Hi, the integrators we sell to keep asking for a floor track that carries a palletising robot between pallet stations, so one robot does the work of two. They bid whole cells against each other, so aim for a mid-priced product: sturdy, and quick to install. Plan on 300 a year. It carries 2,000 kg, robot included, over 2 m of usable travel at up to 1.5 m/s, gets end to end within 4 s and comes back to within 0.2 mm. The cell leaves 4 m by 1.6 m of floor. The robot's foot may stand at most 300 mm up, and the track without its motor must stay under 1.2 t for the forklift.

The halls are dusty and run three shifts, and nobody will grease anything by hand. Floors are concrete, out by up to 3 mm either way. People walk along the middle of the track when the robot is stopped, so allow 1.2 kN on any spot there. If the program sends a loaded carriage to an end at full speed, it must stop without damage, even on the motor's brake alone.

The customer supplies motor, amplifier and cable chain. Motor: 3 to 5 kW servo, 180 mm flange, 114.3 mm pilot, four M12 on a 200 mm circle, shaft 35 x 79 mm, 3,000 rpm, up to 70 N m peak, brake at least 43 N m. Amplifier: two-channel inputs for safely limited speeds, torque off and brake on within 50 ms, and 24 V at 2 A for our own electrics. Robot foot: four 25 mm pins on an 870 mm circle, at 45 degrees to the travel, with an M20 bolt 7.5 degrees either side of each. Chain: ends on the carriage's right on two M8 bolts 26 mm apart, about 380 mm above the floor, and pulls with up to 300 N.

# The design

**What has to be moved and stopped**

The carriage adds about 350 kg to the 2,000 kg, so 2,350 kg moves. At 1.2 m/s² with 1% friction that takes 2,350 x 1.2 + 230 = 3.05 kN. The weight is 23 kN, or 11.5 kN a side. At full speed the energy is ½ x 2,350 x 1.5² = 2.64 kJ, and this shapes the ends of the track.

**Getting the robot low and the bed light**

1. *Two tube beams with cross members.* A solid 25 mm base plate, 3.5 x 1 m, would weigh 690 kg before anything stood on it. The beams are 120 x 80 x 8 mm S355 tube with five feet each, 750 mm apart. One side's whole load midway between feet gives 11.5 kN x 0.75 m / 4 = 2.16 kN m, about 35 MPa in the tube alone.

2. *Drive above the carriage, behind the robot.* The reducer is 177 mm high without its motor, and only 92 mm is free between walkway and carriage. Hung below, it would lift the robot's foot to about 340 mm. Standing on the plate 735 mm behind the robot's axis, it leaves the pads at 255 mm.

3. *Feet that level, then lock.* An M20 jack bolt sets each foot within 4 mm up or down. Nuts on two M16 studs then clamp the bed's lug from both sides, so the clamping force does not bend the anchor plate.

**Guiding and driving**

4. *Size 45 profile rails with six blocks*, 840 mm apart. The robot's axis lies between the first two pairs, and the third pair is 69 mm from the pinion along the track. The right row bears on a shoulder of the carriage. The left row stands 1 mm clear of its step, so the two rails do not fight.

5. *Rack and pinion.* A 40 mm ball screw clamped at the bed's two ends, 3.4 m apart, whirls at about 950 rpm, yet even with a 40 mm lead it would need 2,250 rpm. The module 4 helical pinion has 25 teeth and moves the carriage 333.3 mm a turn. Through a 10:1 reducer, 1.5 m/s is 2,700 rpm.

6. *Torque.* 3.05 kN on the 53.05 mm pitch radius is 162 N m. The motor needs about 20 N m, with 0.013 kg m² allowed for its rotor. Its 70 N m peak puts 700 N m on the pinion, or 13.2 kN on the rack. The reducer is rated at 900 N m. Its output bearings also see 14.2 kN of side load at that peak, which its supplier must confirm.

7. *Adjustable mesh.* The reducer's plate slides in slots, and two set screws push the pinion toward the rack until 0.05 mm of play remains.

8. *Rail and rack on ground seats.* S235 bars are welded to the beams, then milled and ground after stress relief. Each seat is two bars, because our milling table takes 2,440 mm and the bed must be shifted between them. All four are ground in one clamping to 0.02 mm, which leaves no step at the joints.

**Stopping 2.6 kJ in a short bed**

9. *Slow zones in place of a long run-out.* The 43 N m brake gives 8.1 kN at the rack, which slows 2,810 kg (rotor included) at 2.88 m/s². With the 50 ms delay, the carriage needs 465 mm from 1.5 m/s. Limit switches set that far in would add 880 mm to the bed and break the 4 m limit. Two safety switches therefore ask the amplifier for lower speeds near each end:

| Switch trips before the buffers | Speed on reaching it | Stop on the brake alone |
|---|---|---|
| 520 mm | 1.5 m/s | 465 mm |
| 200 mm | 0.8 m/s | 151 mm |
| 25 mm (limit) | 0.25 m/s | 23 mm |

The flags keep their switches tripped through another 25 mm of buffer crush. Four polyurethane buffers on 20 mm S355 end plates take what is left.

**People, dust and oil**

10. *Walkway of 5 mm embossed plate*, supported every 428 mm. The tubes' tops are flat over 56 mm, so 1.2 kN on a clear span of 372 mm gives 112 N m. That is 89 MPa in a strip 300 mm wide, and 179 MPa at a free edge, where half the strip works. Without the middle members the edge would see 384 MPa and yield.

11. *Folded 3 mm covers over the rails, scrapers on the blocks, and a guard over the rack's back.* The pads stand 3.8 mm above the covers' screw heads, so a wide robot base passes over them.

12. *Automatic oil.* A 24 V pump with a 3 l tank feeds the six blocks and a felt gear that oils the rack. Tubes lie in 7 mm channels where they pass under the covers.

13. *Cables.* The chain ends on an outrigger reaching 760 mm from the track's middle, with a hooded cable passage beside the chain's bracket. All our own leads stay on the carriage, so none flexes. Pump and switches draw 1.7 + 0.13 = 1.83 A.

**Making, at 300 a year**

- Tube and flat pieces: sawn and drilled. Closed tubes get vent holes for the furnace.
- Plates, brackets and covers: laser-cut, and folded where needed. This volume does not pay for press tools.
- Walkway plates: punched and embossed with standard tools.
- Carriage plate, 25 mm S355: milled. Its pads are welded on with 2 mm of stock and then milled level.
- Rack guard: aluminium extrusion, through a plain die.
- Bought: rails, blocks, rack, pinion, reducer, pump, distributor, switches, buffers, junction box and fasteners.

**Assembly**

1. Weld the bed, relieve it at 600 °C for 2 h, mill, grind and paint.
2. Set it on its feet, level it and lock the lugs.
3. Fit the walkway, cam screws, rails and rack. Align the rack, then ream and dowel it.
4. Fit guards and flags, and slide on the blocks.
5. Lower the carriage plate with its switches onto the blocks.
6. Build the reducer, plate and pinion on the bench, lower the unit so that its pinion passes the 140 mm hole, and set the mesh.
7. Fit the felt unit, pump, tubes, junction box and outrigger.
8. Bolt on the end plates, then the covers.

For service, the felt unit lifts out upward after two screws and its oil tube. The drive slides 10 mm away from the rack and lifts out once its six screws and the adjusting block are off.

**Check against the brief**

- Payload 2,000 kg: met for weight, with about 35 MPa in the beams against 355 MPa. The robot's tipping moment is not given, so everything from the pads to the anchors must be checked for each robot.
- Travel 2 m: met, 2,000 mm between software limits.
- 1.5 m/s: met by gearing, but reaching it between the slow zones takes 1.41 m/s².
- End to end in 4 s: met on paper at 1.2 m/s², 3.55 s. The slow zones cost about a second.
- Return to 0.2 mm: to be tested.
- Floor space: met, 3,550 mm over the screw heads and 1,372 mm from anchor plate to outrigger.
- Foot height: met, 259 mm with the feet fully raised.
- Mass: met, about 1.0 t, to be weighed.
- Floor out by 3 mm: met, 4 mm either way.
- 1.2 kN on the walkway: met on paper, about 179 MPa at the worst edge against 235 MPa. The rail covers are not for standing on.
- No hand greasing: met. The refill interval is to be tested.
- Dust and three-shift wear: to be tested. The rack's teeth stay open toward the pinion.
- Chain pull of 300 N: met, about 120 MPa of bending in the outrigger's foot with the pull straight down, against 355 MPa.
- 24 V supply: met in running, 1.83 A of 2 A. The pump's starting current comes on top, and its supplier must state it.
- Motor, robot and chain faces: met, made to the given sizes.
- Full-speed program error: stopping distance met on paper with the brake alone, to be proven at commissioning. The brake must also absorb ½ x 2,810 x 1.5² = 3.2 kJ in one stop, which the motor's maker has yet to confirm. The last stage has only 2 mm in hand, with the buffers behind it. If the servo also pushes at its peak during the last 50 ms, an estimated 275 J reaches the buffers, and the end plate may yield beside its upper screws. Before release the plate must be made thicker or ribbed there, the buffers' force worked out, and the result tested.
- Weakest point: if the amplifier's speed limiting itself fails at full speed, the end plate bends and must be replaced. This keeps the bed short but stays open: either end plates and buffers must take the full 3.2 kJ, rotor included, or the buyer must agree to replace a plate, and he has not been asked yet.
- Quick to install: not shown. Levelling ten feet and setting 20 anchors on site is still to be timed.
- Price: not costed.

design.py (build123d, millimetres) builds the pieces and their assembly, and ends with product, the parts list, where each made piece names the folder of its shop programs. Its other words: bodies: what moves as one, the first standing still; joins: how the copies of a body hold; joints: a tree, each at 0 in the pose drawn; stops: copies that meet at the end of a range; couples: gears, screws, belts and cables; cables: drawn only; order: each copy with the way it comes from, and how far; show: about six seconds of the product at work; stands: false if it is held, hung or bolted down; mounted: what a wall, door or bench holds; carries: the load of its use; yearly: how many are made in a year; spec: the ratings, loads, sizes and flows of such a product; tools: tool points with their payload; unit: two parts of one bought reducer or screw; tolerances: datums, sizes and fits that matter, by piece. Part 1 of 3:

FILE: design.py
"""Floor track (seventh axis) for a palletising robot: 3.5 m bed, 2 m stroke, rack drive, ready for the robot maker's servo."""

from math import acos, atan, cos, degrees, hypot, pi, radians, sin, sqrt, tan

from build123d import *


SIDES = (-1, 1)  # left and right, or near and far
CLEAR = {4: 4.5, 5: 5.5, 6: 6.6, 8: 9, 10: 11, 12: 13.5, 16: 17.5, 20: 22}  # ISO 273 medium
PITCH = {4: 0.7, 5: 0.8, 6: 1, 8: 1.25, 10: 1.5, 12: 1.75, 16: 2, 20: 2.5}  # ISO 261 coarse
CORE = {4: 3.3, 5: 4.2, 6: 5, 8: 6.8, 10: 8.5, 12: 10.2, 16: 14, 20: 17.5}  # tap drills
BLIND = {4: (8, 10), 5: (9.5, 11), 6: (9.5, 11)}  # blind tapped holes: depth of thread, depth of core
LEAD_IN = 0.5
EDGE_BREAK = 0.2  # filed by hand, on sheet pieces that are too long to tumble
SINK_D = 13.5  # countersink for ISO 10642 M6


def row(count, pitch, middle=0):
    return [middle + (k - (count - 1) / 2) * pitch for k in range(count)]


def polar(radius, angle):
    return radius * cos(radians(angle)), radius * sin(radians(angle))


# ---------------------------------------------------------------- bed
BED_L, BED_W, BED_Z = 3510, 1000, 60
MID = BED_L / 2
END_T, END_H, END_R, END_EDGE = 20, 190, 5, 1
NOTCH_W, NOTCH_SILL = 520, 35
END_BOLT_X, END_BOLT_Z = 483, (23, 63)
FLANGE_W, FLANGE_H, FLANGE_T = 150, 85, 20
BEAM_W, BEAM_H, BEAM_WALL, BEAM_R = 120, 80, 8, 12  # EN 10210 tube
BEAM_IN = BED_W / 2 - FLANGE_W
BEAM_X, BEAM_OUT, BEAM_TOP = BEAM_IN + BEAM_W / 2, BEAM_IN + BEAM_W, BED_Z + BEAM_H
BEAM_L = BED_L - 2 * (END_T + FLANGE_T)
FLANGE_HOLES = [(END_BOLT_X - BEAM_IN, z) for z in END_BOLT_Z]
MEMBER_W, MEMBER_H, MEMBER_WALL, MEMBER_R = 80, 40, 8, 12  # EN 10210 tube
VENT_D, BEAM_VENT_Y = 6, 375  # under each tube, for welding and for the furnace

# ---------------------------------------------------------------- feet
FOOT_Y = row(5, 750, MID)
FOOT_X = 503
ANCHOR_W, ANCHOR_L, ANCHOR_T, ANCHOR_R, ANCHOR_OUT = 170, 280, 16, 12, 109
ANCHOR_HOLES = [(83, y) for y in row(2, 226)]  # for M20 chemical anchors, set on site
LUG_W, LUG_L, LUG_T, LUG_R, LUG_OUT = 140, 170, 25, 4, 44
HOLD_HOLES = [(0, y) for y in row(2, 88)]
FOOT_GUSSET_W, FOOT_GUSSET_H, FOOT_GUSSET_T, FOOT_GUSSET_Y, GUSSET_TOE = 68, 44, 8, 74, 8
JACK_L, STUD_L = 120, 85  # the jack bolt levels the bed by 4 either way; then two nuts on each stud lock the lug between them, and leave the anchor plate unbent

# ---------------------------------------------------------------- walkway
TREAD_Z, TREAD_T, TREAD_W, TREAD_PITCH, TREAD_GAP = 113, 5, 657, 856, 2
TREAD_L = TREAD_PITCH - TREAD_GAP
WELD_ROOM = 7  # beside the left beam, for the beads of the members
TREAD_X = -BEAM_IN + WELD_ROOM + TREAD_W / 2  # it drops in past the rack seat
TREAD_Y = row(4, TREAD_PITCH, MID)
TREAD_SCREW_X, TREAD_SCREW_IN = 252, 22
TREAD_HOLES = [(i * TREAD_SCREW_X - TREAD_X, j * (TREAD_PITCH / 2 - TREAD_SCREW_IN)) for j in SIDES for i in SIDES]
LOZENGE_L, LOZENGE_W, LOZENGE_H, LOZENGE_FLANK, LOZENGE_PITCH = 26, 4.5, 0.8, 1.9, 36
LOZENGES = [(x, y, 45 if (i + j) % 2 else -45) for j, y in enumerate(row(23, LOZENGE_PITCH)) for i, x in enumerate(row(18, LOZENGE_PITCH))
            if all(hypot(x - u, y - v) > LOZENGE_L + 4 for u, v in TREAD_HOLES)]
CROSS_MEMBER_Y = row(3, TREAD_PITCH, MID)
END_MEMBER_Y = row(2, 4 * TREAD_PITCH - 2 * TREAD_SCREW_IN, MID)
CROSS_MEMBER_HOLES = [(i * TREAD_SCREW_X, j * TREAD_SCREW_IN) for i in SIDES for j in SIDES]
END_MEMBER_HOLES = [(i * TREAD_SCREW_X, 0) for i in SIDES]

# ---------------------------------------------------------------- guides: ISO 12090 size 45 rail, low square block
RAIL_X, RAIL_W, RAIL_H, RAIL_L = 420, 45, 38, BEAM_L
RAIL_Y = row(33, 105)
RAIL_HOLE_D, RAIL_BORE_D, RAIL_BORE_DEPTH, RAIL_CAP_T = 14, 20, 17, 4
RAIL_WAIST, RAIL_WAIST_Z, RAIL_EDGE = 5, (10, 15, 22, 27), 3
BLOCK_W, BLOCK_L, BLOCK_BODY_L, BLOCK_H, BLOCK_LIFT, BLOCK_PLAY = 86, 139.4, 97, 60, 9.5, 0.04
BLOCK_HOLES = [(x, y) for x in row(2, 60) for y in row(2, 60)]
BLOCK_THREAD, BLOCK_PORT_Z = 17, 49.5
CAM_D, CAM_H, CAM_THROW, CAM_SHANK = 16, 6, 1, 8  # screwed in before the rail, throw turned away; a quarter turn then pushes the rail to its shoulder
CAM_X = RAIL_X - RAIL_W / 2 - CAM_D / 2
CAM_Y = {-1: RAIL_Y[2::3], 1: RAIL_Y[::3]}
SEAT_T, SEAT_CUT = 20, 5
SEAT_OUT = {-1: 452, 1: 456}  # the rack seat's raw edge keeps clear of the pinion
SEAT_RELIEF_W, SEAT_RELIEF_DEPTH = 4, 0.6  # for the grinding wheel, at the foot of each locating shoulder
SEAT_W = {-1: 75, 1: 140}
SEAT_JOINT = (RAIL_Y[16] + RAIL_Y[17]) / 2  # two bars butt on each beam, as the milling table takes 2,440; they are ground as one seat, over the bed's whole length
SEAT_SPAN = {-1: (-BEAM_L / 2, SEAT_JOINT), 1: (SEAT_JOINT, BEAM_L / 2)}
SEAT_Z = BEAM_TOP + SEAT_T - SEAT_CUT

# ---------------------------------------------------------------- rack and pinion: module 4 helical, 1000 / 3 mm a turn
MODULE, PINION_TEETH, FELT_TEETH, PRESSURE_ANGLE, BACKLASH, ROOT_RADIUS = 4, 25, 18, 20, 0.1, 0.38
TOOTH_PITCH = 40 / 3
HELIX = degrees(acos(pi * MODULE / TOOTH_PITCH))
PINION_R, FELT_R = (teeth * TOOTH_PITCH / (2 * pi) for teeth in (PINION_TEETH, FELT_TEETH))
DRIVE_X = 253
PITCH_X = DRIVE_X + PINION_R
RACK_H, RACK_BACK, RACK_L, RACK_SHORT_L, RACK_JOINT = 39, 35, 3000, 400, 0.05  # the joint lies outside the stroke
RACK_HOLE_X, RACK_HOLE_PITCH, RACK_PIN_IN = 23, 125, 30
RACK_HOLE_D, RACK_BORE_D, RACK_BORE_DEPTH = 10, 15, 9
RACK_PIN_D, RACK_PIN_L, RACK_PILOT_D = 8, 50, 7.8  # the rack comes with pilot holes; once it is aligned, the seat is drilled through them and both are reamed as one
DOWEL_OVER = 0.015  # m6
RACK_START = -(RACK_SHORT_L + RACK_L) / 2
RACKS = [(RACK_START, RACK_SHORT_L), (RACK_START + RACK_SHORT_L, RACK_L)]
RACK_SHOULDER_W = 9
MESH_Z = SEAT_Z + RACK_H / 2


def rack_screw_y(length):
    return [(k + 0.5) * RACK_HOLE_PITCH for k in range(length // RACK_HOLE_PITCH)]


def rack_pin_y(length):
    return [RACK_PIN_IN, length - RACK_PIN_IN]


RACK_SCREWS = [(PITCH_X + RACK_HOLE_X, start + y) for start, length in RACKS for y in rack_screw_y(length)]
RACK_PINS = [(PITCH_X + RACK_HOLE_X, start + y) for start, length in RACKS for y in rack_pin_y(length)]

# ---------------------------------------------------------------- covers, guards, stops
COVER_T, COVER_R, COVER_W, COVER_H, COVER_TOP, COVER_GAP = 3, 3, 67, 141, 249, 1
COVER_L = MID - END_T - COVER_GAP
COVER_Y = row(2, COVER_L + COVER_GAP, MID)
COVER_NOTCH_L, COVER_NOTCH_H = 26, 42  # clears the end flange
COVER_SCREW_Z, COVER_SCREW_Y, COVER_HOLE_D = 120, row(5, 390), 8
COVER_SCREW_X, COVER_SCREW_PITCH, COVER_SCREW_IN = 435, 29, 16
COVER_TOP_HOLES = [(x - BEAM_OUT, j * (COVER_L / 2 - COVER_SCREW_IN)) for j in SIDES for x in row(2, COVER_SCREW_PITCH, COVER_SCREW_X)]
BEAM_COVER_Y = [c - MID + y for c in COVER_Y for y in COVER_SCREW_Y]
TAB_W, TAB_L, TAB_T = 54, 30, 4
TAB_Z = COVER_TOP - COVER_T - TAB_T
TAB_HOLES = [(x, COVER_SCREW_IN + COVER_GAP / 2) for x in row(2, COVER_SCREW_PITCH)]
JOINER_HOLES = [(x, j * y) for j in SIDES for x, y in TAB_HOLES]
GUARD_T, GUARD_R, GUARD_H, GUARD_X, GUARD_TOP_W, GUARD_FOOT_W = 2.5, 1, 43, 361, 36, 19  # an extruded Z with rounded edges
GUARD_L = BEAM_L / 2 - COVER_GAP
GUARD_Y = row(2, GUARD_L + COVER_GAP)
GUARD_SCREW_X, GUARD_SCREW_Y = 11, row(5, 410)
GUARD_SCREWS = [(GUARD_X + GUARD_SCREW_X, g + y) for g in GUARD_Y for y in GUARD_SCREW_Y]
BUFFER_D, BUFFER_L, BUFFER_STUD, BUFFER_X, BUFFER_Z = 45, 45, 12, 427, 215
BUFFER_TIP_D, BUFFER_CRUSH = 38, 25  # the taper leaves it room to bulge under the cover
EARTH_Y, EARTH_Z = 1650, 90  # the bed's earth point, outside the right beam

# ---------------------------------------------------------------- carriage: y from the robot's axis
CARRIAGE_Y = 1200
DECK_W, DECK_FRONT, DECK_REAR, DECK_T, DECK_EDGE, REBATE = 928, -415, 895, 25, 3, 5
DECK_Z = SEAT_Z + BLOCK_H - REBATE
DECK_TOP = DECK_Z + DECK_T
REBATE_X = {1: RAIL_X - BLOCK_W / 2, -1: RAIL_X - BLOCK_W / 2 - 1}  # the right blocks lead, the left ones float
BLOCK_Y = row(3, 556, 248)
BLOCK_FACING = (1, 1, -1)  # the way that each block's oil port looks
BLOCK_SCREWS = [(s * RAIL_X + x, b + y) for s in SIDES for b in BLOCK_Y for x, y in BLOCK_HOLES]
BLOCK_BORE_D, BLOCK_BORE_DEPTH = 18, 11
OIL_HOLE_D, OIL_HOLE_Y = 25, 83  # under the covers
OIL_HOLES = [(s * RAIL_X, b + f * OIL_HOLE_Y) for s in SIDES for b, f in zip(BLOCK_Y, BLOCK_FACING)]
CHANNEL_W, CHANNEL_DEPTH, CHANNEL_ENTRY = 32, 7, 22  # the oil tubes and their clips lie sunk where they pass under the covers
CHANNEL_Y = (OIL_HOLES[0][1], OIL_HOLES[2][1])
STRIKER_W, STRIKER_H, STRIKER_T, STRIKER_GAP = 50, 40, 10, 2  # let into the corners, to meet the buffers' whole face
STRIKER_HOLES = [(x, 10) for x in row(2, 28)]
STRIKER_SEATS = (DECK_FRONT + STRIKER_T, DECK_REAR - STRIKER_T)
CABLE_HOLE_D, PINION_HOLE_D = 100, 140
PAD_W, PAD_T, PAD_STOCK, PAD_R, PAD_EDGE, PAD_X, PAD_Y = 210, 20, 2, 6, 1, 266, 289  # milled after welding; the robot's base passes over the covers' screws
ROBOT_CIRCLE_R, ROBOT_PIN_ANGLE, ROBOT_BOLT_SPREAD, ROBOT_PIN_D = 435, 45, 7.5, 25
KNOCK_OUT_D, BOLT_ROOM_D = 18, 24  # under the pads' pin holes and threads
ROBOT_BOLTS = [polar(ROBOT_CIRCLE_R, ROBOT_PIN_ANGLE + s * ROBOT_BOLT_SPREAD) for s in SIDES]
ROBOT_PIN = polar(ROBOT_CIRCLE_R, ROBOT_PIN_ANGLE)
DECK_BOLTS = [(i * x, j * y) for i in SIDES for j in SIDES for x, y in ROBOT_BOLTS]
DECK_KNOCK_OUTS = [(i * ROBOT_PIN[0], j * ROBOT_PIN[1]) for i in SIDES for j in SIDES]
TRAVEL = (END_T + BUFFER_L - CARRIAGE_Y - DECK_FRONT, BED_L - END_T - BUFFER_L - CARRIAGE_Y - DECK_REAR)


def pad_holes(hand):
    """The two bolt holes and the pin hole, from the pad's middle."""
    return [(hand * (x - PAD_X), y - PAD_Y) for x, y in (*ROBOT_BOLTS, ROBOT_PIN)]


# ---------------------------------------------------------------- drive: z from the reducer's mounting face
DRIVE_Y = 735
PLATE_IN, PLATE_OUT, PLATE_L, PLATE_T, PLATE_R = 95, 103, 244, 20, 4
PLATE_SLOTS = [(x, y) for y in row(2, 212) for x in row(3, 62)]
PLATE_SLIDE, REDUCER_BOLT_L = 6, 35
DRIVE_Z = DECK_TOP + PLATE_T
ADJUSTER_W, ADJUSTER_L, ADJUSTER_H, ADJUSTER_GAP = 25, 230, 20, 5
ADJUSTER_X = DRIVE_X - PLATE_IN - ADJUSTER_GAP - ADJUSTER_W / 2
ADJUSTER_SCREW_Y, ADJUSTER_PUSH_Y, PUSH_L = row(2, 190), row(2, 120), 40  # pushed 0.2 closer than drawn, the mesh keeps 0.05 of play
# Size 180 planetary reducer: pilot 160, 4 x 13 on 215, shaft 55 with a DIN 6885 key and a DIN 332 M20 centre
REDUCER_W, REDUCER_R, REDUCER_FLANGE_T, REDUCER_HOLE_D = 180, 8, 18, 13
REDUCER_HOLES = [polar(215 / 2, a) for a in (45, 135, 225, 315)]
PILOT_D, PILOT_H, PILOT_PLAY = 160, 15, 0.03
CASE_W, CASE_TOP, CASE_POCKET_R, CASE_POCKET_TOP, ADAPTER_H = 170, 135, 21, 82, 42
SHAFT_D, SHAFT_SHOULDER, SHAFT_END, SHAFT_THREAD = 55, -23, -105, 42
KEY_W, KEY_H, KEY_L, KEY_SUNK, KEY_Z = 16, 10, 70, 6, -64
# Servo face: 180 flange, pilot 114.3, 4 x M12 on 200, shaft 35 x 79
MOTOR_PILOT_D, MOTOR_PILOT_DEPTH, MOTOR_THREAD, MOTOR_SHAFT_D, MOTOR_SHAFT_ROOM, ADAPTER_BORE_D = 114.3, 6, 24, 35, 82, 80
MOTOR_HOLES = [polar(200 / 2, a) for a in (45, 135, 225, 315)]
STAGE_MODULE, SUN_TEETH, PLANET_TEETH, STAGE_SHIFT, STAGE_Z = 1.25, 12, 48, 0.3, (57, 87)
RING_TEETH = SUN_TEETH + 2 * PLANET_TEETH
RATIO = 1 + RING_TEETH / SUN_TEETH
PLANET_AT = [polar(STAGE_MODULE * (SUN_TEETH + PLANET_TEETH) / 2, a) for a in (0, 120, 240)]
PLANET_PIN_D, CARRIER_D, CARRIER_BORE, CARRIER_Z, CARRIER_FLOAT, CHAMBER_D, CHAMBER_TOP = 20, 112, 52, (45, 97), 0.3, 141, 104
TAPER_BORE, TAPER_D, TAPER_H, TAPER_Z, TAPER_RACE = 65, 100, 23, (-5, 22), (43, 47)  # 32013
SEAL_D, SEAL_H = 85, 8
HUB_D, HUB_Z, COLLAR_D, COLLAR_H = 50, (89, 166), 70, 24
HUB_FLOOR = CASE_TOP + ADAPTER_H - MOTOR_SHAFT_ROOM
INPUT_BEARING_D, INPUT_BEARING_H, INPUT_BEARING_Z, INPUT_BALL_D = 80, 16, 112, 9  # 6010
RACE_PLAY = 0.04
PINION_L, PINION_FACE, PINION_BOSS, PINION_HUB_D, PINION_EDGE, KEYWAY_DEPTH = 83, 45, 3, 76, 1, 4.3
PINION_BLEND, KEYWAY_R = 1, 0.5
PINION_Z = DRIVE_Z + SHAFT_SHOULDER - PINION_L
RETAINER_D, RETAINER_T, RETAINER_SINK_D, RETAINER_SCREW_L = 70, 20, 40.4, 50  # countersunk for ISO 10642 M20
SHIELD_T, SHIELD_R, SHIELD_H, SHIELD_L, SHIELD_WING, SHIELD_FLANGE, SHIELD_X = 2, 2, 76, 170, 118, 30, DRIVE_X - 81
SHIELD_RELIEF = 8
SHIELD_HOLES = [(-18, y) for y in row(2, 70)]

# ---------------------------------------------------------------- lubrication
FELT_X, FELT_Y, FELT_H, FELT_BORE = PITCH_X - FELT_R, DRIVE_Y - 14 * TOOTH_PITCH, 32, 12
HOLDER_W, HOLDER_T, HOLDER_R, FELT_HOLE_D, FELT_SHIFT = 104, 8, 6, 90, 10  # the gear slides out of mesh on its holder and lifts out through the hole
HOLDER_X = FELT_X - FELT_SHIFT
HOLDER_HOLES = [(x, 41) for x in row(2, 82)]
AXLE_AF, AXLE_HEAD, AXLE_THREAD, AXLE_THREAD_L, AXLE_NECK_D, AXLE_RELIEF, AXLE_L, AXLE_HOLE_D = 22, 14, 16, 27, 13, 5, 94, 16.5
AXLE_JOURNAL_D, AXLE_FLOAT, SHIM_D, SHIM_T = FELT_BORE - 0.1, 0.3, 18, 1  # DIN 988 ring over the felt
AXLE_SHOULDER = MESH_Z + FELT_H / 2 + SHIM_T + AXLE_FLOAT - DECK_TOP - HOLDER_T
CLIP_GROOVE_D, CLIP_T, CLIP_D, CLIP_GROOVE_W = 9, 1.1, 18.5, 1.15  # DIN 6799
AXLE_GROOVE = AXLE_SHOULDER - AXLE_FLOAT - SHIM_T - FELT_H - 2.5 - CLIP_T
AXLE_BORE_D, AXLE_BORE_DEPTH, AXLE_PORT_D, AXLE_PORT_Z, AXLE_TAP_DEPTH = 7, 80, 3, -60, 8  # oil way
ELBOW_THREAD, ELBOW_STUD, ELBOW_W, ELBOW_RISE, ELBOW_REACH = 8, 6, 10, 9, 10  # M8 x 1
PUMP_X, PUMP_Y = -90, 795
BRACKET_T, BRACKET_R, BRACKET_W, BRACKET_FOOT = 5, 6, 140, 80
EAR_X, EAR_Z, EAR_R, WAIST_Z, WAIST_R = 80, 208, 29, 72, 190
WAIST_X = EAR_X + sqrt((WAIST_R + EAR_R) ** 2 - (EAR_Z - WAIST_Z) ** 2)
BRACKET_HOLES = [(x, 55) for x in row(2, 100)]  # behind the upright
LID_W, LID_L, LID_H, LID_R, LID_THREAD = 194, 150, 36, 6, 18
TANK_W, TANK_L, TANK_H, TANK_R, TANK_WALL = 184, 136, 160, 16, 3
PUMP_COVER_W, PUMP_COVER_L, PUMP_COVER_H, PUMP_COVER_X = 108, 116, 72, 24
BUTTON_D, BUTTON_L, BUTTON_AT = 22, 18, (42, 52)
GAUGE_D, GAUGE_T, GAUGE_AT, GAUGE_STEM = 36, 22, (-72, 40), 6
OUTLET_D, OUTLET_L, OUTLET_Y = 14, 14, 28
MANIFOLD_X, MANIFOLD_Y, MANIFOLD_W, MANIFOLD_L, MANIFOLD_H = PUMP_X, 622, 66, 30, 18
MANIFOLD_PORT_X, MANIFOLD_PORT_Z, MANIFOLD_PORT_D, MANIFOLD_PORT_L = row(7, 9), 7, 8, 14
MANIFOLD_HOLES = [(x, 6) for x in row(2, 45)]
TUBE_D, FEED_TUBE_D, TUBE_Y, TUBE_PITCH = 4, 6, 474, 4.2
CLIP_W, CLIP_SPAN, CLIP_H, CLIP_SHEET, CLIP_FOOT = 10, 22, 5.4, 1, 10
CLIP_SCREW = CLIP_SPAN / 2 + CLIP_SHEET + CLIP_FOOT / 2
SADDLE_X = (-360, 55)
TUBE_CLIP_SPAN, TUBE_CLIP_X, TUBE_CLIP_Y = 9, RAIL_X - TUBE_D / 2, (-60, 160, 400, 600)  # in the channels
TUBE_CLIP_SCREW = TUBE_CLIP_SPAN / 2 + CLIP_SHEET + CLIP_FOOT / 2

# ---------------------------------------------------------------- outrigger for the buyer's cable chain
ARM_T, ARM_R, ARM_W, ARM_H, ARM_FOOT, ARM_REACH = 6, 10, 90, 157, 48, 194
ARM_X, ARM_Y = 372, 555
ARM_HOLES = [(-30, y) for y in row(2, 50)]
ARM_GUSSET_L, ARM_GUSSET_H, ARM_GUSSET_T, ARM_GUSSET_Y, ARM_GUSSET_CLIP = 126, 66, 5, 36, 12
TRAY_X, TRAY_W, TRAY_L, TRAY_T, TRAY_R = 518, 242, 110, 8, 4
TRAY_Y = ARM_Y - TRAY_L / 2
TRAY_EAR_W, TRAY_EAR_L = 62, 150
TRAY_Z = DECK_TOP + ARM_H - ARM_T - TRAY_T
TRAY_CHAIN_HOLES = [(x, 134) for x in (18, 44)]  # the two bolts are long enough for the chain's end bracket
TRAY_DIVIDER, DIVIDER_L = (172, 94), 70
HOOD_X, HOOD_W, HOOD_H, HOOD_T, HOOD_R = 65, 172, 72, 3, 3

# ---------------------------------------------------------------- switches and wiring
SWITCH_X, NEAR_LIMIT_Y = -287, -321
FAR_LIMIT_Y, HOME_Y = 800, 868  # each limit switch meets only the flag at its own end; the far flag is also the home switch's
SWITCH_Y = (NEAR_LIMIT_Y, FAR_LIMIT_Y, HOME_Y)
SWITCH_W, SWITCH_L, SWITCH_H, SWITCH_HEAD_D, SWITCH_GAP = 50, 40, 32, 18, 4
SWITCH_HEAD_Y, SWITCH_HEAD_Z, SWITCH_GLAND_Z = 8, -15, -9
SWITCH_HOLES = [(x, 0) for x in row(2, 32)]
SPACER_H, SPACER_WALL, SPACER_R = 40, 3, 6  # EN 10219 tube, which brings each switch down to the flags
SWITCH_Z = DECK_Z - SPACER_H
OVERTRAVEL = 25  # how far before the buffers the limit switches trip
FLAG_T, FLAG_R, FLAG_FOOT, FLAG_H, FLAG_X = 3, 3, 32, 25, -343
FLAG_L = OVERTRAVEL + BUFFER_CRUSH  # it holds its switch tripped until the buffers are crushed
FLAG_HOLES = [(-24, y) for y in row(2, 24)]
FLAG_Y = [CARRIAGE_Y - MID + y + SWITCH_HEAD_Y + end + s * (BUFFER_CRUSH - FLAG_L / 2) for s, y, end in zip(SIDES, (NEAR_LIMIT_Y, FAR_LIMIT_Y), TRAVEL)]
FLAG_SCREWS = [(FLAG_X + x, at + y) for at in FLAG_Y for x, y in FLAG_HOLES]
SLOW_ZONE, CREEP_ZONE = 520, 200  # how far before the buffers the first and the second slow-down switch trip
CREEP_SPEED = 250  # mm/s, safely limited while both are tripped
SLOW_FLAG_T, SLOW_FLAG_H, SLOW_FLAG_R = 10, 40, 0.5  # EN 10058 flat bar with its rolled edges, upright on the left beam
SLOW_FLAG_X = SEAT_W[-1] - SEAT_OUT[-1] + WELD_ROOM + SLOW_FLAG_T  # clear of the seat's beads, and out of the limit and home switches' range
SLOW_FLAG_L = SLOW_ZONE + BUFFER_CRUSH
SLOW_FLAG_HOLES = [(-SLOW_FLAG_T / 2, y) for y in row(2, 360)]
SLOW_X = SWITCH_X + SLOW_FLAG_X - FLAG_X
SLOW_Y = row(2, SLOW_ZONE - CREEP_ZONE, 522)  # between the middle and the rear block; both run onto the same flag, one after the other
SLOW_SPACER_H = 25  # their heads pass well above the beam
SLOW_Z = DECK_Z - SLOW_SPACER_H
SLOW_FLAG_Y = [CARRIAGE_Y - MID + y + SWITCH_HEAD_Y + end + s * (BUFFER_CRUSH - SLOW_FLAG_L / 2) for s, y, end in zip(SIDES, SLOW_Y, TRAVEL)]
SLOW_FLAG_SCREWS = [(SLOW_FLAG_X + x, at + y) for at in SLOW_FLAG_Y for x, y in SLOW_FLAG_HOLES]
BEAM_FLAG_HOLES = [(x + BEAM_X, y) for x, y in FLAG_SCREWS + SLOW_FLAG_SCREWS]
DECK_EARTH = (362, 876)  # behind the outrigger
GLAND_D, GLAND_L, LEAD_D, LEAD_PITCH = 11, 14, 5, 5.4
BOX_X, BOX_Y, BOX_L, BOX_W, BOX_H = DRIVE_X, 875, 194, 30, 32  # on top, behind the reducer, with all its sockets upright
BOX_HOLES = [(x, 0) for x in row(2, 180)]
BOX_PORT_X, BOX_PORT_DEPTH, PLUG_D, PLUG_L = row(6, 22, -16), 8, 15, 40
BOX_SOCKET_X, BOX_SOCKET_D, BOX_SOCKET_L = 67, 23, 24
LEAD_X, LEAD_CLIP_Y = -130, (-240, 70, 380, 700)  # the near switch's lead runs back under the carriage
LEAD_Y, LEAD_CLIP_X, LEAD_CLIP_SPAN = 860, (-70, 110), 28  # and across to the box with the others
LEAD_CLIP_SCREW = LEAD_CLIP_SPAN / 2 + CLIP_SHEET + CLIP_FOOT / 2
SLOW_LEAD_X, SLOW_CLIP_Y = -170, (490, 780)  # the slow-down switches' leads run back side by side
PUMP_LEAD_Z, PUMP_CLIP_X = DECK_Z + 6, (0, 130)  # the pump's lead runs along the rear edge

DECK_TAPPED = {  # through
    12: [(DRIVE_X + x, DRIVE_Y + y) for x, y in PLATE_SLOTS],
    10: [*[(ADJUSTER_X, DRIVE_Y + y) for y in ADJUSTER_SCREW_Y], *[(ARM_X + x, ARM_Y + y) for x, y in ARM_HOLES], *[(PUMP_X + x, PUMP_Y + y) for x, y in BRACKET_HOLES]]}
DECK_TAPPED_TOP = {
    4: [(x, TUBE_Y + CLIP_SCREW) for x in SADDLE_X],
    5: [*[(MANIFOLD_X + x, MANIFOLD_Y + y) for x, y in MANIFOLD_HOLES], *[(BOX_X + x, BOX_Y + y) for x, y in BOX_HOLES]],
    6: [DECK_EARTH, *[(HOLDER_X + x, FELT_Y + y) for x, y in HOLDER_HOLES]]}
DECK_TAPPED_UNDER = {
    4: [*[(LEAD_X - TUBE_CLIP_SCREW, y) for y in LEAD_CLIP_Y], *[(x, LEAD_Y - LEAD_CLIP_SCREW) for x in LEAD_CLIP_X], *[(SLOW_LEAD_X - CLIP_SCREW, y) for y in SLOW_CLIP_Y]],
    5: [(at + x, s + y) for at, places in ((SWITCH_X, SWITCH_Y), (SLOW_X, SLOW_Y)) for s in places for x, y in SWITCH_HOLES],
    6: [(SHIELD_X + x, DRIVE_Y + y) for x, y in SHIELD_HOLES]}
CHANNEL_TAPPED = [(s * (TUBE_CLIP_X + TUBE_CLIP_SCREW), y) for s in SIDES for y in TUBE_CLIP_Y]
CORNER_TAPPED = [(s * BUFFER_X + x, BUFFER_Z + z - DECK_Z) for s in SIDES for x, z in STRIKER_HOLES]
EDGE_TAPPED = [(x, PUMP_LEAD_Z + TUBE_CLIP_SCREW - DECK_Z) for x in PUMP_CLIP_X]

LOW = (Align.CENTER, Align.CENTER, Align.MIN)
HIGH = (Align.CENTER, Align.CENTER, Align.MAX)
CORNER = (Align.MIN, Align.MIN)


# ================================================================ features
def holes(points, d, depth, plane):
    """Holes that start on the plane and run against its normal."""
    with Locations(plane), Locations(*points):
        Cylinder(d / 2, depth, align=HIGH, mode=Mode.SUBTRACT)


def blind_threads(points, size, plane):
    thread, core = BLIND[size]
    holes(points, size, thread, plane)
    holes(points, CORE[size], core, plane)


def lead_ins(points, d, plane):
    with Locations(plane), Locations(*points):
        Cone(d / 2, d / 2 + LEAD_IN, LEAD_IN, align=HIGH, mode=Mode.SUBTRACT)


def countersunk_holes(points, depth, plane):
    with Locations(plane), Locations(*points):
        CounterSinkHole(CLEAR[6] / 2, SINK_D / 2, depth, counter_sink_angle=90)


def level(z):
    return Plane.XY.offset(z)


def end_face(y, way, x=0, z=0):
    """An upright plane across the track that looks that way; its second axis points up."""
    return Plane((x, y, z), x_dir=(-way, 0, 0), z_dir=(0, way, 0))


def tube_section(w, h, wall, r):
    with BuildSketch() as section:
        RectangleRounded(w, h, r)
        RectangleRounded(w - 2 * wall, h - 2 * wall, r - wall, mode=Mode.SUBTRACT)
    return section.sketch


def folded_section(middle_line, t, r):
    """Sheet of thickness t along a line, with the inside radius r at each bend."""
    with BuildSketch() as section:
        with BuildLine():
            FilletPolyline(*middle_line, radius=r + t / 2)
        trace(line_width=t)
    return section.sketch


def turned_section(*points):
    """Half a section, as (radius, z)."""
    with BuildSketch(Plane.XZ) as section:
        Polygon(*points, align=None)
    return section.sketch


def gear_outline(module, teeth, shift=0.0, thin=BACKLASH, tip=1.0, root=1.25, helix=0.0):
    """Involute teeth in the transverse plane, the first centred on +x."""
    r = module * teeth / 2 / cos(radians(helix))
    alpha = atan(tan(radians(PRESSURE_ANGLE)) / cos(radians(helix)))
    r_base, r_tip, r_root = r * cos(alpha), r + module * (tip + shift), r - module * (root - shift)

    def half(radius):
        roll = acos(min(1, r_base / radius))
        return degrees(pi / 2 / teeth + (shift * module * tan(alpha) - thin / 2) / r + tan(alpha) - alpha - tan(roll) + roll)

    start = max(r_base, r_root)
    radii = [start + (r_tip - start) * (k / 4) ** 1.5 for k in range(5)]
    blend = min(start - r_root, ROOT_RADIUS * module)
    foot, sag = half(start) + degrees(blend / r_root), 1 / 3
    edges = []
    for k in range(teeth):
        a, b = 360 * k / teeth, 360 * (k + 1) / teeth
        for s in SIDES:
            edges.append(Edge.make_spline([Vector(polar(q, a + s * half(q))) for q in radii]))
            if start - r_root > blend:
                edges.append(Edge.make_line(*(polar(q, a + s * half(start)) for q in (r_root + blend, start))))
            if blend:
                edges.append(Edge.make_three_point_arc(*(polar(r_root + u * blend, a + s * (half(start) + v * (foot - half(start)))) for u, v in ((1, 0), (sag, sag), (0, 1)))))
        edges.append(Edge.make_three_point_arc(*(polar(r_tip, a + s * half(r_tip)) for s in (-1, 0, 1))))
        edges.append(Edge.make_three_point_arc(*(polar(r_root, c) for c in (a + foot, (a + b) / 2, b - foot))))
    return Face(Wire(edges))


def helical_teeth(teeth, width, middle):
    """A left-hand wheel for the rack, with backlash on each flank; half way up, at z = middle, a tooth points to +x."""
    twist = -degrees(width * tan(radians(HELIX)) / (teeth * TOOTH_PITCH / (2 * pi)))
    wheel = Solid.extrude_linear_with_rotation(gear_outline(MODULE, teeth, thin=2 * BACKLASH, helix=HELIX), (0, 0, 0), (0, 0, width), twist)
    return Location((0, 0, middle - width / 2), -twist / 2) * wheel


# ================================================================ bed
def make_beam(side):
    with BuildPart() as beam:
        extrude(Plane.XZ * tube_section(BEAM_W, BEAM_H, BEAM_WALL, BEAM_R), BEAM_L / 2, both=True)
        holes([(side * (RAIL_X - BEAM_X), y) for y in RAIL_Y], 12, BEAM_WALL, level(BEAM_H / 2))
        holes([(0, BEAM_VENT_Y)], VENT_D, BEAM_WALL, level(BEAM_WALL - BEAM_H / 2))
        outer_wall = Plane((side * BEAM_W / 2, 0, COVER_SCREW_Z - BED_Z - BEAM_H / 2), x_dir=(0, 1, 0), z_dir=(side, 0, 0))
        holes([(y, 0) for y in BEAM_COVER_Y], 6, BEAM_WALL, outer_wall)
        if side < 0:
            holes(BEAM_FLAG_HOLES, 5, BEAM_WALL, level(BEAM_H / 2))
        else:
            holes([(EARTH_Y, EARTH_Z - COVER_SCREW_Z)], 6, BEAM_WALL, outer_wall)
    return beam.part


def make_left_beam():
    return make_beam(-1)


def make_right_beam():
    return make_beam(1)


def make_member(screws):
    with BuildPart() as member:
        extrude(Plane.YZ * tube_section(MEMBER_W, MEMBER_H, MEMBER_WALL, MEMBER_R), BEAM_IN, both=True)
        holes([(0, 0)], VENT_D, MEMBER_WALL, level(MEMBER_WALL - MEMBER_H / 2))
        if screws:
            holes(screws, 8, MEMBER_WALL, level(MEMBER_H / 2))
    return member.part


def make_middle_member():
    """Halves the span of a tread plate."""
    return make_member([])


def make_cross_member():
    return make_member(CROSS_MEMBER_HOLES)


def make_end_member():
    return make_member(END_MEMBER_HOLES)


def make_end_flange():
    with BuildPart() as flange:
        with BuildSketch():
            Rectangle(FLANGE_W, FLANGE_H, align=CORNER)
        extrude(amount=FLANGE_T)
        holes(FLANGE_HOLES, 20, FLANGE_T, level(FLANGE_T))
    return flange.part


def seat_points(side, end, points):
    """Those of the bed's points that lie on this bar, from the rail's middle."""
    start, stop = SEAT_SPAN[end]
    return [(side * (x - RAIL_X), y) for x, y in points if start < y < stop]


def seat_lands(side):
    inner, shoulder, back = SEAT_OUT[side] - SEAT_W[side], RAIL_X + RAIL_W / 2, PITCH_X + RACK_BACK
    return [(inner, shoulder)] if side < 0 else [(inner, back), (back + RACK_SHOULDER_W, shoulder)]


def make_seat(side, end):
    """A flat bar on the beam, milled and ground to one plane; the origin is under the middle of the rail."""
    (start, stop), face = SEAT_SPAN[end], level(SEAT_T - SEAT_CUT)
    with BuildPart() as seat:
        with BuildSketch():
            with Locations((side * (SEAT_OUT[side] - SEAT_W[side] / 2 - RAIL_X), (start + stop) / 2)):
                Rectangle(SEAT_W[side], stop - start)
        extrude(amount=SEAT_T)
        with BuildSketch(face):
            for a, b in seat_lands(side):
                with Locations((side * ((a + b) / 2 - RAIL_X), 0)):
                    Rectangle(b - a, BEAM_L)
        extrude(amount=SEAT_CUT, mode=Mode.SUBTRACT)
        with BuildSketch(face):
            with Locations(*[(side * (shoulder - SEAT_RELIEF_W / 2 - RAIL_X), 0) for _, shoulder in seat_lands(side)]):
                Rectangle(SEAT_RELIEF_W, BEAM_L)
        extrude(amount=-SEAT_RELIEF_DEPTH, mode=Mode.SUBTRACT)
        holes(seat_points(side, end, [(RAIL_X, y) for y in RAIL_Y]), 12, SEAT_T, face)
        blind_threads(seat_points(side, end, [(CAM_X, y) for y in CAM_Y[side]]), 6, face)
        if side > 0:
            holes(seat_points(side, end, RACK_SCREWS), 8, SEAT_T, face)
            holes(seat_points(side, end, RACK_PINS), RACK_PIN_D, SEAT_T, face)
            blind_threads(seat_points(side, end, GUARD_SCREWS), 5, face)
    return seat.part


def make_near_rail_seat():
    return make_seat(-1, -1)


def make_far_rail_seat():
    return make_seat(-1, 1)


def make_near_rack_seat():
    return make_seat(1, -1)


def make_far_rack_seat():
    return make_seat(1, 1)


def make_foot_lug():
    with BuildPart() as lug:
        with BuildSketch():
            with Locations((LUG_OUT - LUG_W / 2, 0)):
                RectangleRounded(LUG_W, LUG_L, LUG_R)
        extrude(amount=LUG_T)
        holes([(0, 0)], 20, LUG_T, level(LUG_T))
        holes(HOLD_HOLES, CLEAR[16], LUG_T, level(LUG_T))
    return lug.part


def make_foot_gusset():
    w, h = FOOT_GUSSET_W, FOOT_GUSSET_H
    with BuildPart() as gusset:
        with BuildSketch():
            Polygon((GUSSET_TOE, 0), (w, 0), (w, GUSSET_TOE), (GUSSET_TOE, h), (0, h), (0, GUSSET_TOE), align=None)
        extrude(amount=FOOT_GUSSET_T)
    return gusset.part


def make_anchor_plate():
    with BuildPart() as plate:
        with BuildSketch():
            with Locations((ANCHOR_OUT - ANCHOR_W / 2, 0)):
                RectangleRounded(ANCHOR_W, ANCHOR_L, ANCHOR_R)
        extrude(amount=ANCHOR_T)
        holes(ANCHOR_HOLES, CLEAR[20], ANCHOR_T, level(ANCHOR_T))
        holes(HOLD_HOLES, 16, ANCHOR_T, level(ANCHOR_T))
    return plate.part


END_BOLT_HOLES = [(s * END_BOLT_X, z) for s in SIDES for z in END_BOLT_Z]
END_BUFFER_HOLES = [(s * BUFFER_X, BUFFER_Z - BED_Z) for s in SIDES]


def end_plate_outline():
    with BuildSketch() as outline:
        Rectangle(BED_W, END_H, align=(Align.CENTER, Align.MIN))
        with Locations((0, NOTCH_SILL)):
            Rectangle(NOTCH_W, END_H, align=(Align.CENTER, Align.MIN), mode=Mode.SUBTRACT)
        fillet(outline.vertices(), END_R)
    return outline.sketch


def make_end_plate():
    with BuildPart() as plate:
        extrude(end_plate_outline(), END_T)
        chamfer([edge for face in plate.faces().filter_by(Plane.XY) for edge in face.edges()], END_EDGE)
        holes(END_BOLT_HOLES, CLEAR[20], END_T, level(END_T))
        holes(END_BUFFER_HOLES, 10, END_T, level(END_T))
    return plate.part


def make_cover_tab():
    with BuildPart() as tab:
        with BuildSketch():
            Rectangle(TAB_W, TAB_L, align=(Align.CENTER, Align.MIN))
        extrude(amount=TAB_T)
        holes(TAB_HOLES, 4, TAB_T, level(TAB_T))
    return tab.part


def make_cover_joiner():
    with BuildPart() as joiner:
        with BuildSketch():
            RectangleRounded(TAB_W, 2 * TAB_L, 3)
        extrude(amount=TAB_T)
        holes(JOINER_HOLES, 4, TAB_T, level(TAB_T))
    return joiner.part


def make_rail_cover():
    """The origin is on the beam's outer face, level with the cover's top."""
    t = COVER_T
    with BuildPart() as cover:
        extrude(Plane.XZ * folded_section([(t - COVER_W, -t / 2), (t / 2, -t / 2), (t / 2, -COVER_H)], t, COVER_R), COVER_L / 2, both=True)
        with BuildSketch(Plane.YZ):
            with Locations(*[(j * COVER_L / 2, -COVER_H) for j in SIDES]):
                Rectangle(2 * COVER_NOTCH_L, 2 * COVER_NOTCH_H)
        extrude(amount=t, mode=Mode.SUBTRACT)
        broad = cover.faces().sort_by(SortBy.AREA)[-4:] + cover.faces().filter_by(GeomType.CYLINDER)
        chamfer([edge for face in cover.faces() - broad for edge in face.edges() if edge.length > t + EDGE_BREAK], EDGE_BREAK)
        holes(COVER_TOP_HOLES, CLEAR[5], t, Plane.XY)
        holes([(y, COVER_SCREW_Z - COVER_TOP) for y in COVER_SCREW_Y], COVER_HOLE_D, t, Plane.YZ.offset(t))
    return cover.part


def rack_guard_section():
    t, h = GUARD_T, GUARD_H
    with BuildSketch() as section:
        Polygon((-GUARD_TOP_W, h), (-GUARD_TOP_W, h - t), (0, h - t), (0, 0), (GUARD_FOOT_W, 0), (GUARD_FOOT_W, t), (t, t), (t, h), align=None)
        fillet(section.vertices(), GUARD_R)
    return section.sketch


def make_rack_guard():
    """The origin is on the seat, at the web's inner face."""
    with BuildPart() as guard:
        extrude(Plane.XZ * rack_guard_section(), GUARD_L / 2, both=True)
        holes([(GUARD_SCREW_X, y) for y in GUARD_SCREW_Y], CLEAR[5], GUARD_T, level(GUARD_T))
    return guard.part


def make_tread_plate():
    with BuildPart() as lozenge:
        Wedge(LOZENGE_L + 2 * LOZENGE_FLANK, LOZENGE_H, LOZENGE_W + 2 * LOZENGE_FLANK, LOZENGE_FLANK, LOZENGE_FLANK, LOZENGE_L + LOZENGE_FLANK, LOZENGE_W + LOZENGE_FLANK,
              rotation=(90, 0, 0), align=(Align.CENTER, Align.MIN, Align.CENTER))
    with BuildPart() as plate:
        Box(TREAD_W, TREAD_L, TREAD_T, align=LOW)
        chamfer(plate.edges().group_by(Axis.Z)[-1], EDGE_BREAK)
        holes(TREAD_HOLES, CLEAR[10], TREAD_T, level(TREAD_T))
        with Locations(*[Location((x, y, TREAD_T), a) for x, y, a in LOZENGES]):
            add(lozenge.part, clean=False)
        with Locations(*[Location((x, y, 0), a) for x, y, a in LOZENGES]):
            add(lozenge.part, clean=False, mode=Mode.SUBTRACT)
    return plate.part


def make_limit_flag():
    """The origin is on the beam, under the face that the switches sense."""
    t = FLAG_T
    with BuildPart() as flag:
        extrude(Plane.XZ * folded_section([(-FLAG_FOOT, t / 2), (-t / 2, t / 2), (-t / 2, FLAG_H)], t, FLAG_R), FLAG_L / 2, both=True)
        holes(FLAG_HOLES, CLEAR[5], t, level(t))
    return flag.part


def make_slow_down_flag():
    """The origin is on the beam, under the face that the switches sense."""
    with BuildPart() as flag:
        Box(SLOW_FLAG_T, SLOW_FLAG_L, SLOW_FLAG_H, align=(Align.MAX, Align.CENTER, Align.MIN))
        fillet(flag.edges().filter_by(Axis.Y), SLOW_FLAG_R)
        holes(SLOW_FLAG_HOLES, CLEAR[5], SLOW_FLAG_H, level(SLOW_FLAG_H))
    return flag.part


# ================================================================ carriage
def deck_outline():
    """With a notch for a striker in each corner."""
    notch = BUFFER_X - STRIKER_W / 2 - STRIKER_GAP
    with BuildSketch() as outline:
        with Locations((0, (DECK_FRONT + DECK_REAR) / 2)):
            Rectangle(DECK_W, DECK_REAR - DECK_FRONT)
        with Locations(*[(s * DECK_W / 2, y) for s in SIDES for y in (DECK_FRONT, DECK_REAR)]):
            RectangleRounded(DECK_W - 2 * notch, 2 * STRIKER_T, STRIKER_GAP, mode=Mode.SUBTRACT)
    return outline.sketch


def channel_outlines():
    """A channel over each rail, with an entry from the middle."""
    with BuildSketch() as outlines:
        with Locations(*[(s * RAIL_X, sum(CHANNEL_Y) / 2) for s in SIDES]):
            SlotCenterToCenter(CHANNEL_Y[1] - CHANNEL_Y[0], CHANNEL_W, rotation=90)
        with Locations(*[(s * (RAIL_X - CHANNEL_ENTRY / 2), TUBE_Y) for s in SIDES]):
            SlotCenterToCenter(CHANNEL_ENTRY, CHANNEL_W)
    return outlines.sketch

def make_carriage_plate():
    """The origin is on the underside, on the robot's axis."""
    top, floor, under = level(DECK_T), level(DECK_T - CHANNEL_DEPTH), Plane((0, 0, 0), x_dir=(1, 0, 0), z_dir=(0, 0, -1))
    middle, length = (DECK_FRONT + DECK_REAR) / 2, DECK_REAR - DECK_FRONT
    with BuildPart() as plate:
        extrude(deck_outline(), DECK_T)
        chamfer(plate.edges().group_by(Axis.Z)[-1].sort_by(SortBy.LENGTH)[-4:], DECK_EDGE)
        with BuildSketch():
            for s in SIDES:
                with Locations((s * (REBATE_X[s] + DECK_W / 2) / 2, middle)):
                    Rectangle(DECK_W / 2 - REBATE_X[s], length)
        extrude(amount=REBATE, mode=Mode.SUBTRACT)
        extrude(floor * channel_outlines(), CHANNEL_DEPTH, mode=Mode.SUBTRACT)
        chamfer([edge for wire in plate.faces().sort_by(Axis.Z)[-1].inner_wires() for edge in wire.edges()], LEAD_IN)
        holes([(0, 0)], CABLE_HOLE_D, DECK_T, top)
        lead_ins([(0, 0)], CABLE_HOLE_D, top)
        holes([(DRIVE_X, DRIVE_Y)], PINION_HOLE_D, DECK_T, top)
        holes([(HOLDER_X, FELT_Y)], FELT_HOLE_D, DECK_T, top)
        holes(BLOCK_SCREWS, CLEAR[10], DECK_T, top)
        holes(BLOCK_SCREWS, BLOCK_BORE_D, BLOCK_BORE_DEPTH, top)
        lead_ins(BLOCK_SCREWS, BLOCK_BORE_D, top)
        holes(OIL_HOLES, OIL_HOLE_D, DECK_T, top)
        lead_ins(OIL_HOLES, OIL_HOLE_D, floor)
        holes(DECK_KNOCK_OUTS, KNOCK_OUT_D, DECK_T, top)
        holes(DECK_BOLTS, BOLT_ROOM_D, DECK_T, top)
        for size, points in DECK_TAPPED.items():
            holes(points, size, DECK_T, top)
        for size, points in DECK_TAPPED_TOP.items():
            blind_threads(points, size, top)
        for size, points in DECK_TAPPED_UNDER.items():
            blind_threads([(x, -y) for x, y in points], size, under)
        blind_threads(CHANNEL_TAPPED, 4, floor)
        for s, y in zip(SIDES, STRIKER_SEATS):
            blind_threads(CORNER_TAPPED, 6, end_face(y, s))
        blind_threads([(-x, z) for x, z in EDGE_TAPPED], 4, end_face(DECK_REAR, 1))
    return plate.part


def make_striker():
    """The origin is on its back, in line with the buffer."""
    with BuildPart() as striker:
        Box(STRIKER_W, STRIKER_H, STRIKER_T, align=LOW)
        countersunk_holes(STRIKER_HOLES, STRIKER_T, level(STRIKER_T))
    return striker.part


def make_robot_pad(hand):
    *bolts, pin = pad_holes(hand)
    with BuildPart() as pad:
        with BuildSketch():
            RectangleRounded(PAD_W, PAD_W, PAD_R)
        extrude(amount=PAD_T)
        chamfer(pad.edges().group_by(Axis.Z)[-1], PAD_EDGE)
        holes(bolts, 20, PAD_T, level(PAD_T))
        lead_ins(bolts, 20, level(PAD_T))
        holes([pin], ROBOT_PIN_D, PAD_T, level(PAD_T))
        lead_ins([pin], ROBOT_PIN_D, level(PAD_T))
    return pad.part


def make_left_pad():
    return make_robot_pad(-1)


def make_right_pad():
    return make_robot_pad(1)


def make_reducer_plate():
    with BuildPart() as plate:
        with BuildSketch():
            with Locations(((PLATE_OUT - PLATE_IN) / 2, 0)):
                RectangleRounded(PLATE_IN + PLATE_OUT, PLATE_L, PLATE_R)
            Circle(PILOT_D / 2, mode=Mode.SUBTRACT)
            with Locations(*PLATE_SLOTS):
                SlotCenterToCenter(PLATE_SLIDE, CLEAR[12], mode=Mode.SUBTRACT)
        extrude(amount=PLATE_T)
        chamfer(plate.faces().sort_by(Axis.Z)[-1].outer_wire().edges(), LEAD_IN)
        lead_ins([(0, 0)], PILOT_D, level(PLATE_T))
        holes(REDUCER_HOLES, 12, PLATE_T, level(PLATE_T))
    return plate.part


def make_adjusting_block():
    with BuildPart() as block:
        Box(ADJUSTER_W, ADJUSTER_L, ADJUSTER_H, align=LOW)
        holes([(0, y) for y in ADJUSTER_SCREW_Y], CLEAR[10], ADJUSTER_H, level(ADJUSTER_H))
        holes([(y, ADJUSTER_H / 2) for y in ADJUSTER_PUSH_Y], 10, ADJUSTER_W, Plane.YZ.offset(ADJUSTER_W / 2))
    return block.part


def make_pinion_retainer():
    with BuildPart() as washer:
        Cylinder(RETAINER_D / 2, RETAINER_T, align=LOW)
        chamfer(washer.edges().group_by(Axis.Z)[0], PINION_EDGE)
        with Locations(Plane((0, 0, 0), z_dir=(0, 0, -1))):
            CounterSinkHole(CLEAR[20] / 2, RETAINER_SINK_D / 2, RETAINER_T, counter_sink_angle=90)
    return washer.part


def make_pinion_guard():
    """Hangs from the origin, which is at the outer face of its back."""
    t, y, relief = SHIELD_T, SHIELD_L / 2 - SHIELD_T / 2, SHIELD_RELIEF
    with BuildPart() as guard:
        extrude(level(-relief) * folded_section([(SHIELD_WING, -y), (t / 2, -y), (t / 2, y), (SHIELD_WING, y)], t, SHIELD_R), SHIELD_H - relief, dir=(0, 0, -1))
        extrude(Plane.XZ * folded_section([(-SHIELD_FLANGE, -t / 2), (t / 2, -t / 2), (t / 2, -relief)], t, SHIELD_R), SHIELD_L / 2 - relief, both=True)
        holes(SHIELD_HOLES, CLEAR[6], t, Plane.XY)
    return guard.part


def make_felt_holder():
    with BuildPart() as holder:
        with BuildSketch():
            RectangleRounded(HOLDER_W, HOLDER_W, HOLDER_R)
        extrude(amount=HOLDER_T)
        holes([(FELT_SHIFT, 0)], AXLE_HOLE_D, HOLDER_T, level(HOLDER_T))
        countersunk_holes(HOLDER_HOLES, HOLDER_T, level(HOLDER_T))
    return holder.part


def make_felt_axle():
    """A hollow axle; the origin is under its head."""
    neck, thread, journal, groove = AXLE_NECK_D / 2, AXLE_THREAD / 2, AXLE_JOURNAL_D / 2, CLIP_GROOVE_D / 2
    with BuildPart() as axle:
        with BuildSketch():
            RegularPolygon(AXLE_AF / 2, 6, major_radius=False)
        extrude(amount=AXLE_HEAD)
        revolve(turned_section((0, 0), (neck, 0), (neck, -AXLE_RELIEF), (thread, -AXLE_RELIEF), (thread, thread - neck - AXLE_THREAD_L), (neck, -AXLE_THREAD_L),
                               (neck, AXLE_SHOULDER), (journal, AXLE_SHOULDER), (journal, AXLE_GROOVE + CLIP_GROOVE_W), (groove, AXLE_GROOVE + CLIP_GROOVE_W),
                               (groove, AXLE_GROOVE), (journal, AXLE_GROOVE), (journal, 1 - AXLE_L), (journal - 1, -AXLE_L), (0, -AXLE_L)), Axis.Z)
        holes([(0, 0)], AXLE_BORE_D, AXLE_BORE_DEPTH, level(AXLE_HEAD))
        holes([(0, 0)], ELBOW_THREAD, AXLE_TAP_DEPTH, level(AXLE_HEAD))
        holes([(0, AXLE_PORT_Z)], AXLE_PORT_D, AXLE_JOURNAL_D, Plane.XZ.offset(journal))
    return axle.part


def pump_bracket_outline():
    """The upright, seen from the front, from the end of the bend up."""
    start = BRACKET_T + BRACKET_R
    with BuildSketch() as outline:
        with Locations((0, start)):
            Rectangle(BRACKET_W, WAIST_Z - start, align=(Align.CENTER, Align.MIN))
        tangent = (WAIST_X - EAR_X) * EAR_R / (EAR_R + WAIST_R), (WAIST_Z - EAR_Z) * EAR_R / (EAR_R + WAIST_R)
        half = [(BRACKET_W / 2, WAIST_Z), (EAR_X + tangent[0], EAR_Z + tangent[1]), (EAR_X, EAR_Z + EAR_R)]
        Polygon(*half, *[(-x, z) for x, z in reversed(half)], align=None)
        with Locations(*[(s * EAR_X, EAR_Z) for s in SIDES]):
            Circle(EAR_R)
        with Locations(*[(s * WAIST_X, WAIST_Z) for s in SIDES]):
            Circle(WAIST_R, mode=Mode.SUBTRACT)
    return outline.sketch


def make_pump_bracket():
    """The origin is on the carriage, under the front face."""
    t = BRACKET_T
    with BuildPart() as bracket:
        extrude(Plane.YZ * folded_section([(BRACKET_FOOT, t / 2), (t / 2, t / 2), (t / 2, t + BRACKET_R + 1)], t, BRACKET_R), BRACKET_W / 2, both=True)
        extrude(Plane.XZ * pump_bracket_outline(), t, dir=(0, 1, 0))
        holes([(s * EAR_X, EAR_Z) for s in SIDES], CLEAR[10], t, Plane.XZ)
        holes(BRACKET_HOLES, CLEAR[10], t, level(t))
    return bracket.part


def make_outrigger_arm():
    """The origin is on the carriage, under the post's outer face."""
    t = ARM_T
    with BuildPart() as arm:
        line = [(-ARM_FOOT, t / 2), (-t / 2, t / 2), (-t / 2, ARM_H - t / 2), (ARM_REACH, ARM_H - t / 2)]
        extrude(Plane.XZ * folded_section(line, t, ARM_R), ARM_W / 2, both=True)
        holes(ARM_HOLES, CLEAR[10], t, level(t))
    return arm.part


def make_outrigger_gusset():
    l, h, clip = ARM_GUSSET_L, ARM_GUSSET_H, ARM_GUSSET_CLIP
    with BuildPart() as gusset:
        with BuildSketch():
            Polygon((clip, 0), (0, -clip), (0, -h), (ARM_GUSSET_T, -h), (l, -ARM_GUSSET_T), (l, 0), align=None)
        extrude(amount=ARM_GUSSET_T)
    return gusset.part


def make_chain_tray():
    with BuildPart() as tray:
        with BuildSketch() as outline:
            Rectangle(TRAY_W, TRAY_L, align=CORNER)
            Rectangle(TRAY_EAR_W, TRAY_EAR_L, align=CORNER)
            fillet(outline.vertices(), TRAY_R)
        extrude(amount=TRAY_T)
        holes([*TRAY_CHAIN_HOLES, TRAY_DIVIDER], 8, TRAY_T, level(TRAY_T))
    return tray.part


def make_chain_hood():
    t = HOOD_T
    with BuildPart() as hood:
        line = [(t / 2, 0), (t / 2, HOOD_H - t / 2), (HOOD_W - t / 2, HOOD_H - t / 2), (HOOD_W - t / 2, 0)]
        extrude(Plane.XZ * folded_section(line, t, HOOD_R), TRAY_L, dir=(0, 1, 0))
    return hood.part


def make_spacer(height):
    with BuildPart() as spacer:
        extrude(Plane.YZ * tube_section(SWITCH_L, height, SPACER_WALL, SPACER_R), SWITCH_W / 2, both=True)
        holes(SWITCH_HOLES, CLEAR[5], height, level(height / 2))
    return spacer.part


def make_switch_spacer():
    return make_spacer(SPACER_H)


def make_slow_down_spacer():
    return make_spacer(SLOW_SPACER_H)


# ================================================================ bought: guides and rack
def rail_section(play=0.0):
    w, (a, b, c, d) = RAIL_W / 2 + play, RAIL_WAIST_Z
    half = [(w, 0), (w, a), (w - RAIL_WAIST, b), (w - RAIL_WAIST, c - play), (w, d - play), (w, RAIL_H - RAIL_EDGE + play), (w - RAIL_EDGE, RAIL_H + play)]
    with BuildSketch(Plane.XZ) as section:
        Polygon(*half, *[(-x, z) for x, z in reversed(half)], align=None)
    return section.sketch


def make_profile_rail():
    with BuildPart() as rail:
        extrude(rail_section(), RAIL_L / 2, both=True)
        holes([(0, y) for y in RAIL_Y], RAIL_HOLE_D, RAIL_H, level(RAIL_H))
        holes([(0, y) for y in RAIL_Y], RAIL_BORE_D, RAIL_BORE_DEPTH, level(RAIL_H))
    return rail.part


def make_rail_cap():
    with BuildPart() as cap:
        Cylinder(RAIL_BORE_D / 2 + 0.02, RAIL_CAP_T, align=HIGH)
        chamfer(cap.edges().group_by(Axis.Z)[0], LEAD_IN)
    return cap.part


def make_guide_block():
    height = BLOCK_H - BLOCK_LIFT
    with BuildPart() as block:
        with Locations((0, 0, BLOCK_LIFT)):
            Box(BLOCK_W - 2, BLOCK_L, height - 1.5, align=LOW)  # return caps and scrapers
            chamfer(block.edges().filter_by(Axis.Y), 3)
            Box(BLOCK_W, BLOCK_BODY_L, height, align=LOW)
        extrude(rail_section(BLOCK_PLAY), BLOCK_L, both=True, mode=Mode.SUBTRACT)
        holes(BLOCK_HOLES, 10, BLOCK_THREAD, level(BLOCK_H))
        holes([(0, 0)], ELBOW_THREAD, ELBOW_STUD + 2, Plane((0, BLOCK_L / 2, BLOCK_PORT_Z), z_dir=(0, 1, 0)))
    return block.part


def make_cam_screw():
    with BuildPart() as screw:
        with Locations((0, CAM_THROW)):
            Cylinder(CAM_D / 2, CAM_H, align=LOW)
        Cylinder(3, CAM_SHANK, align=HIGH)
        hex_socket(5, CAM_H, 4)
    return screw.part
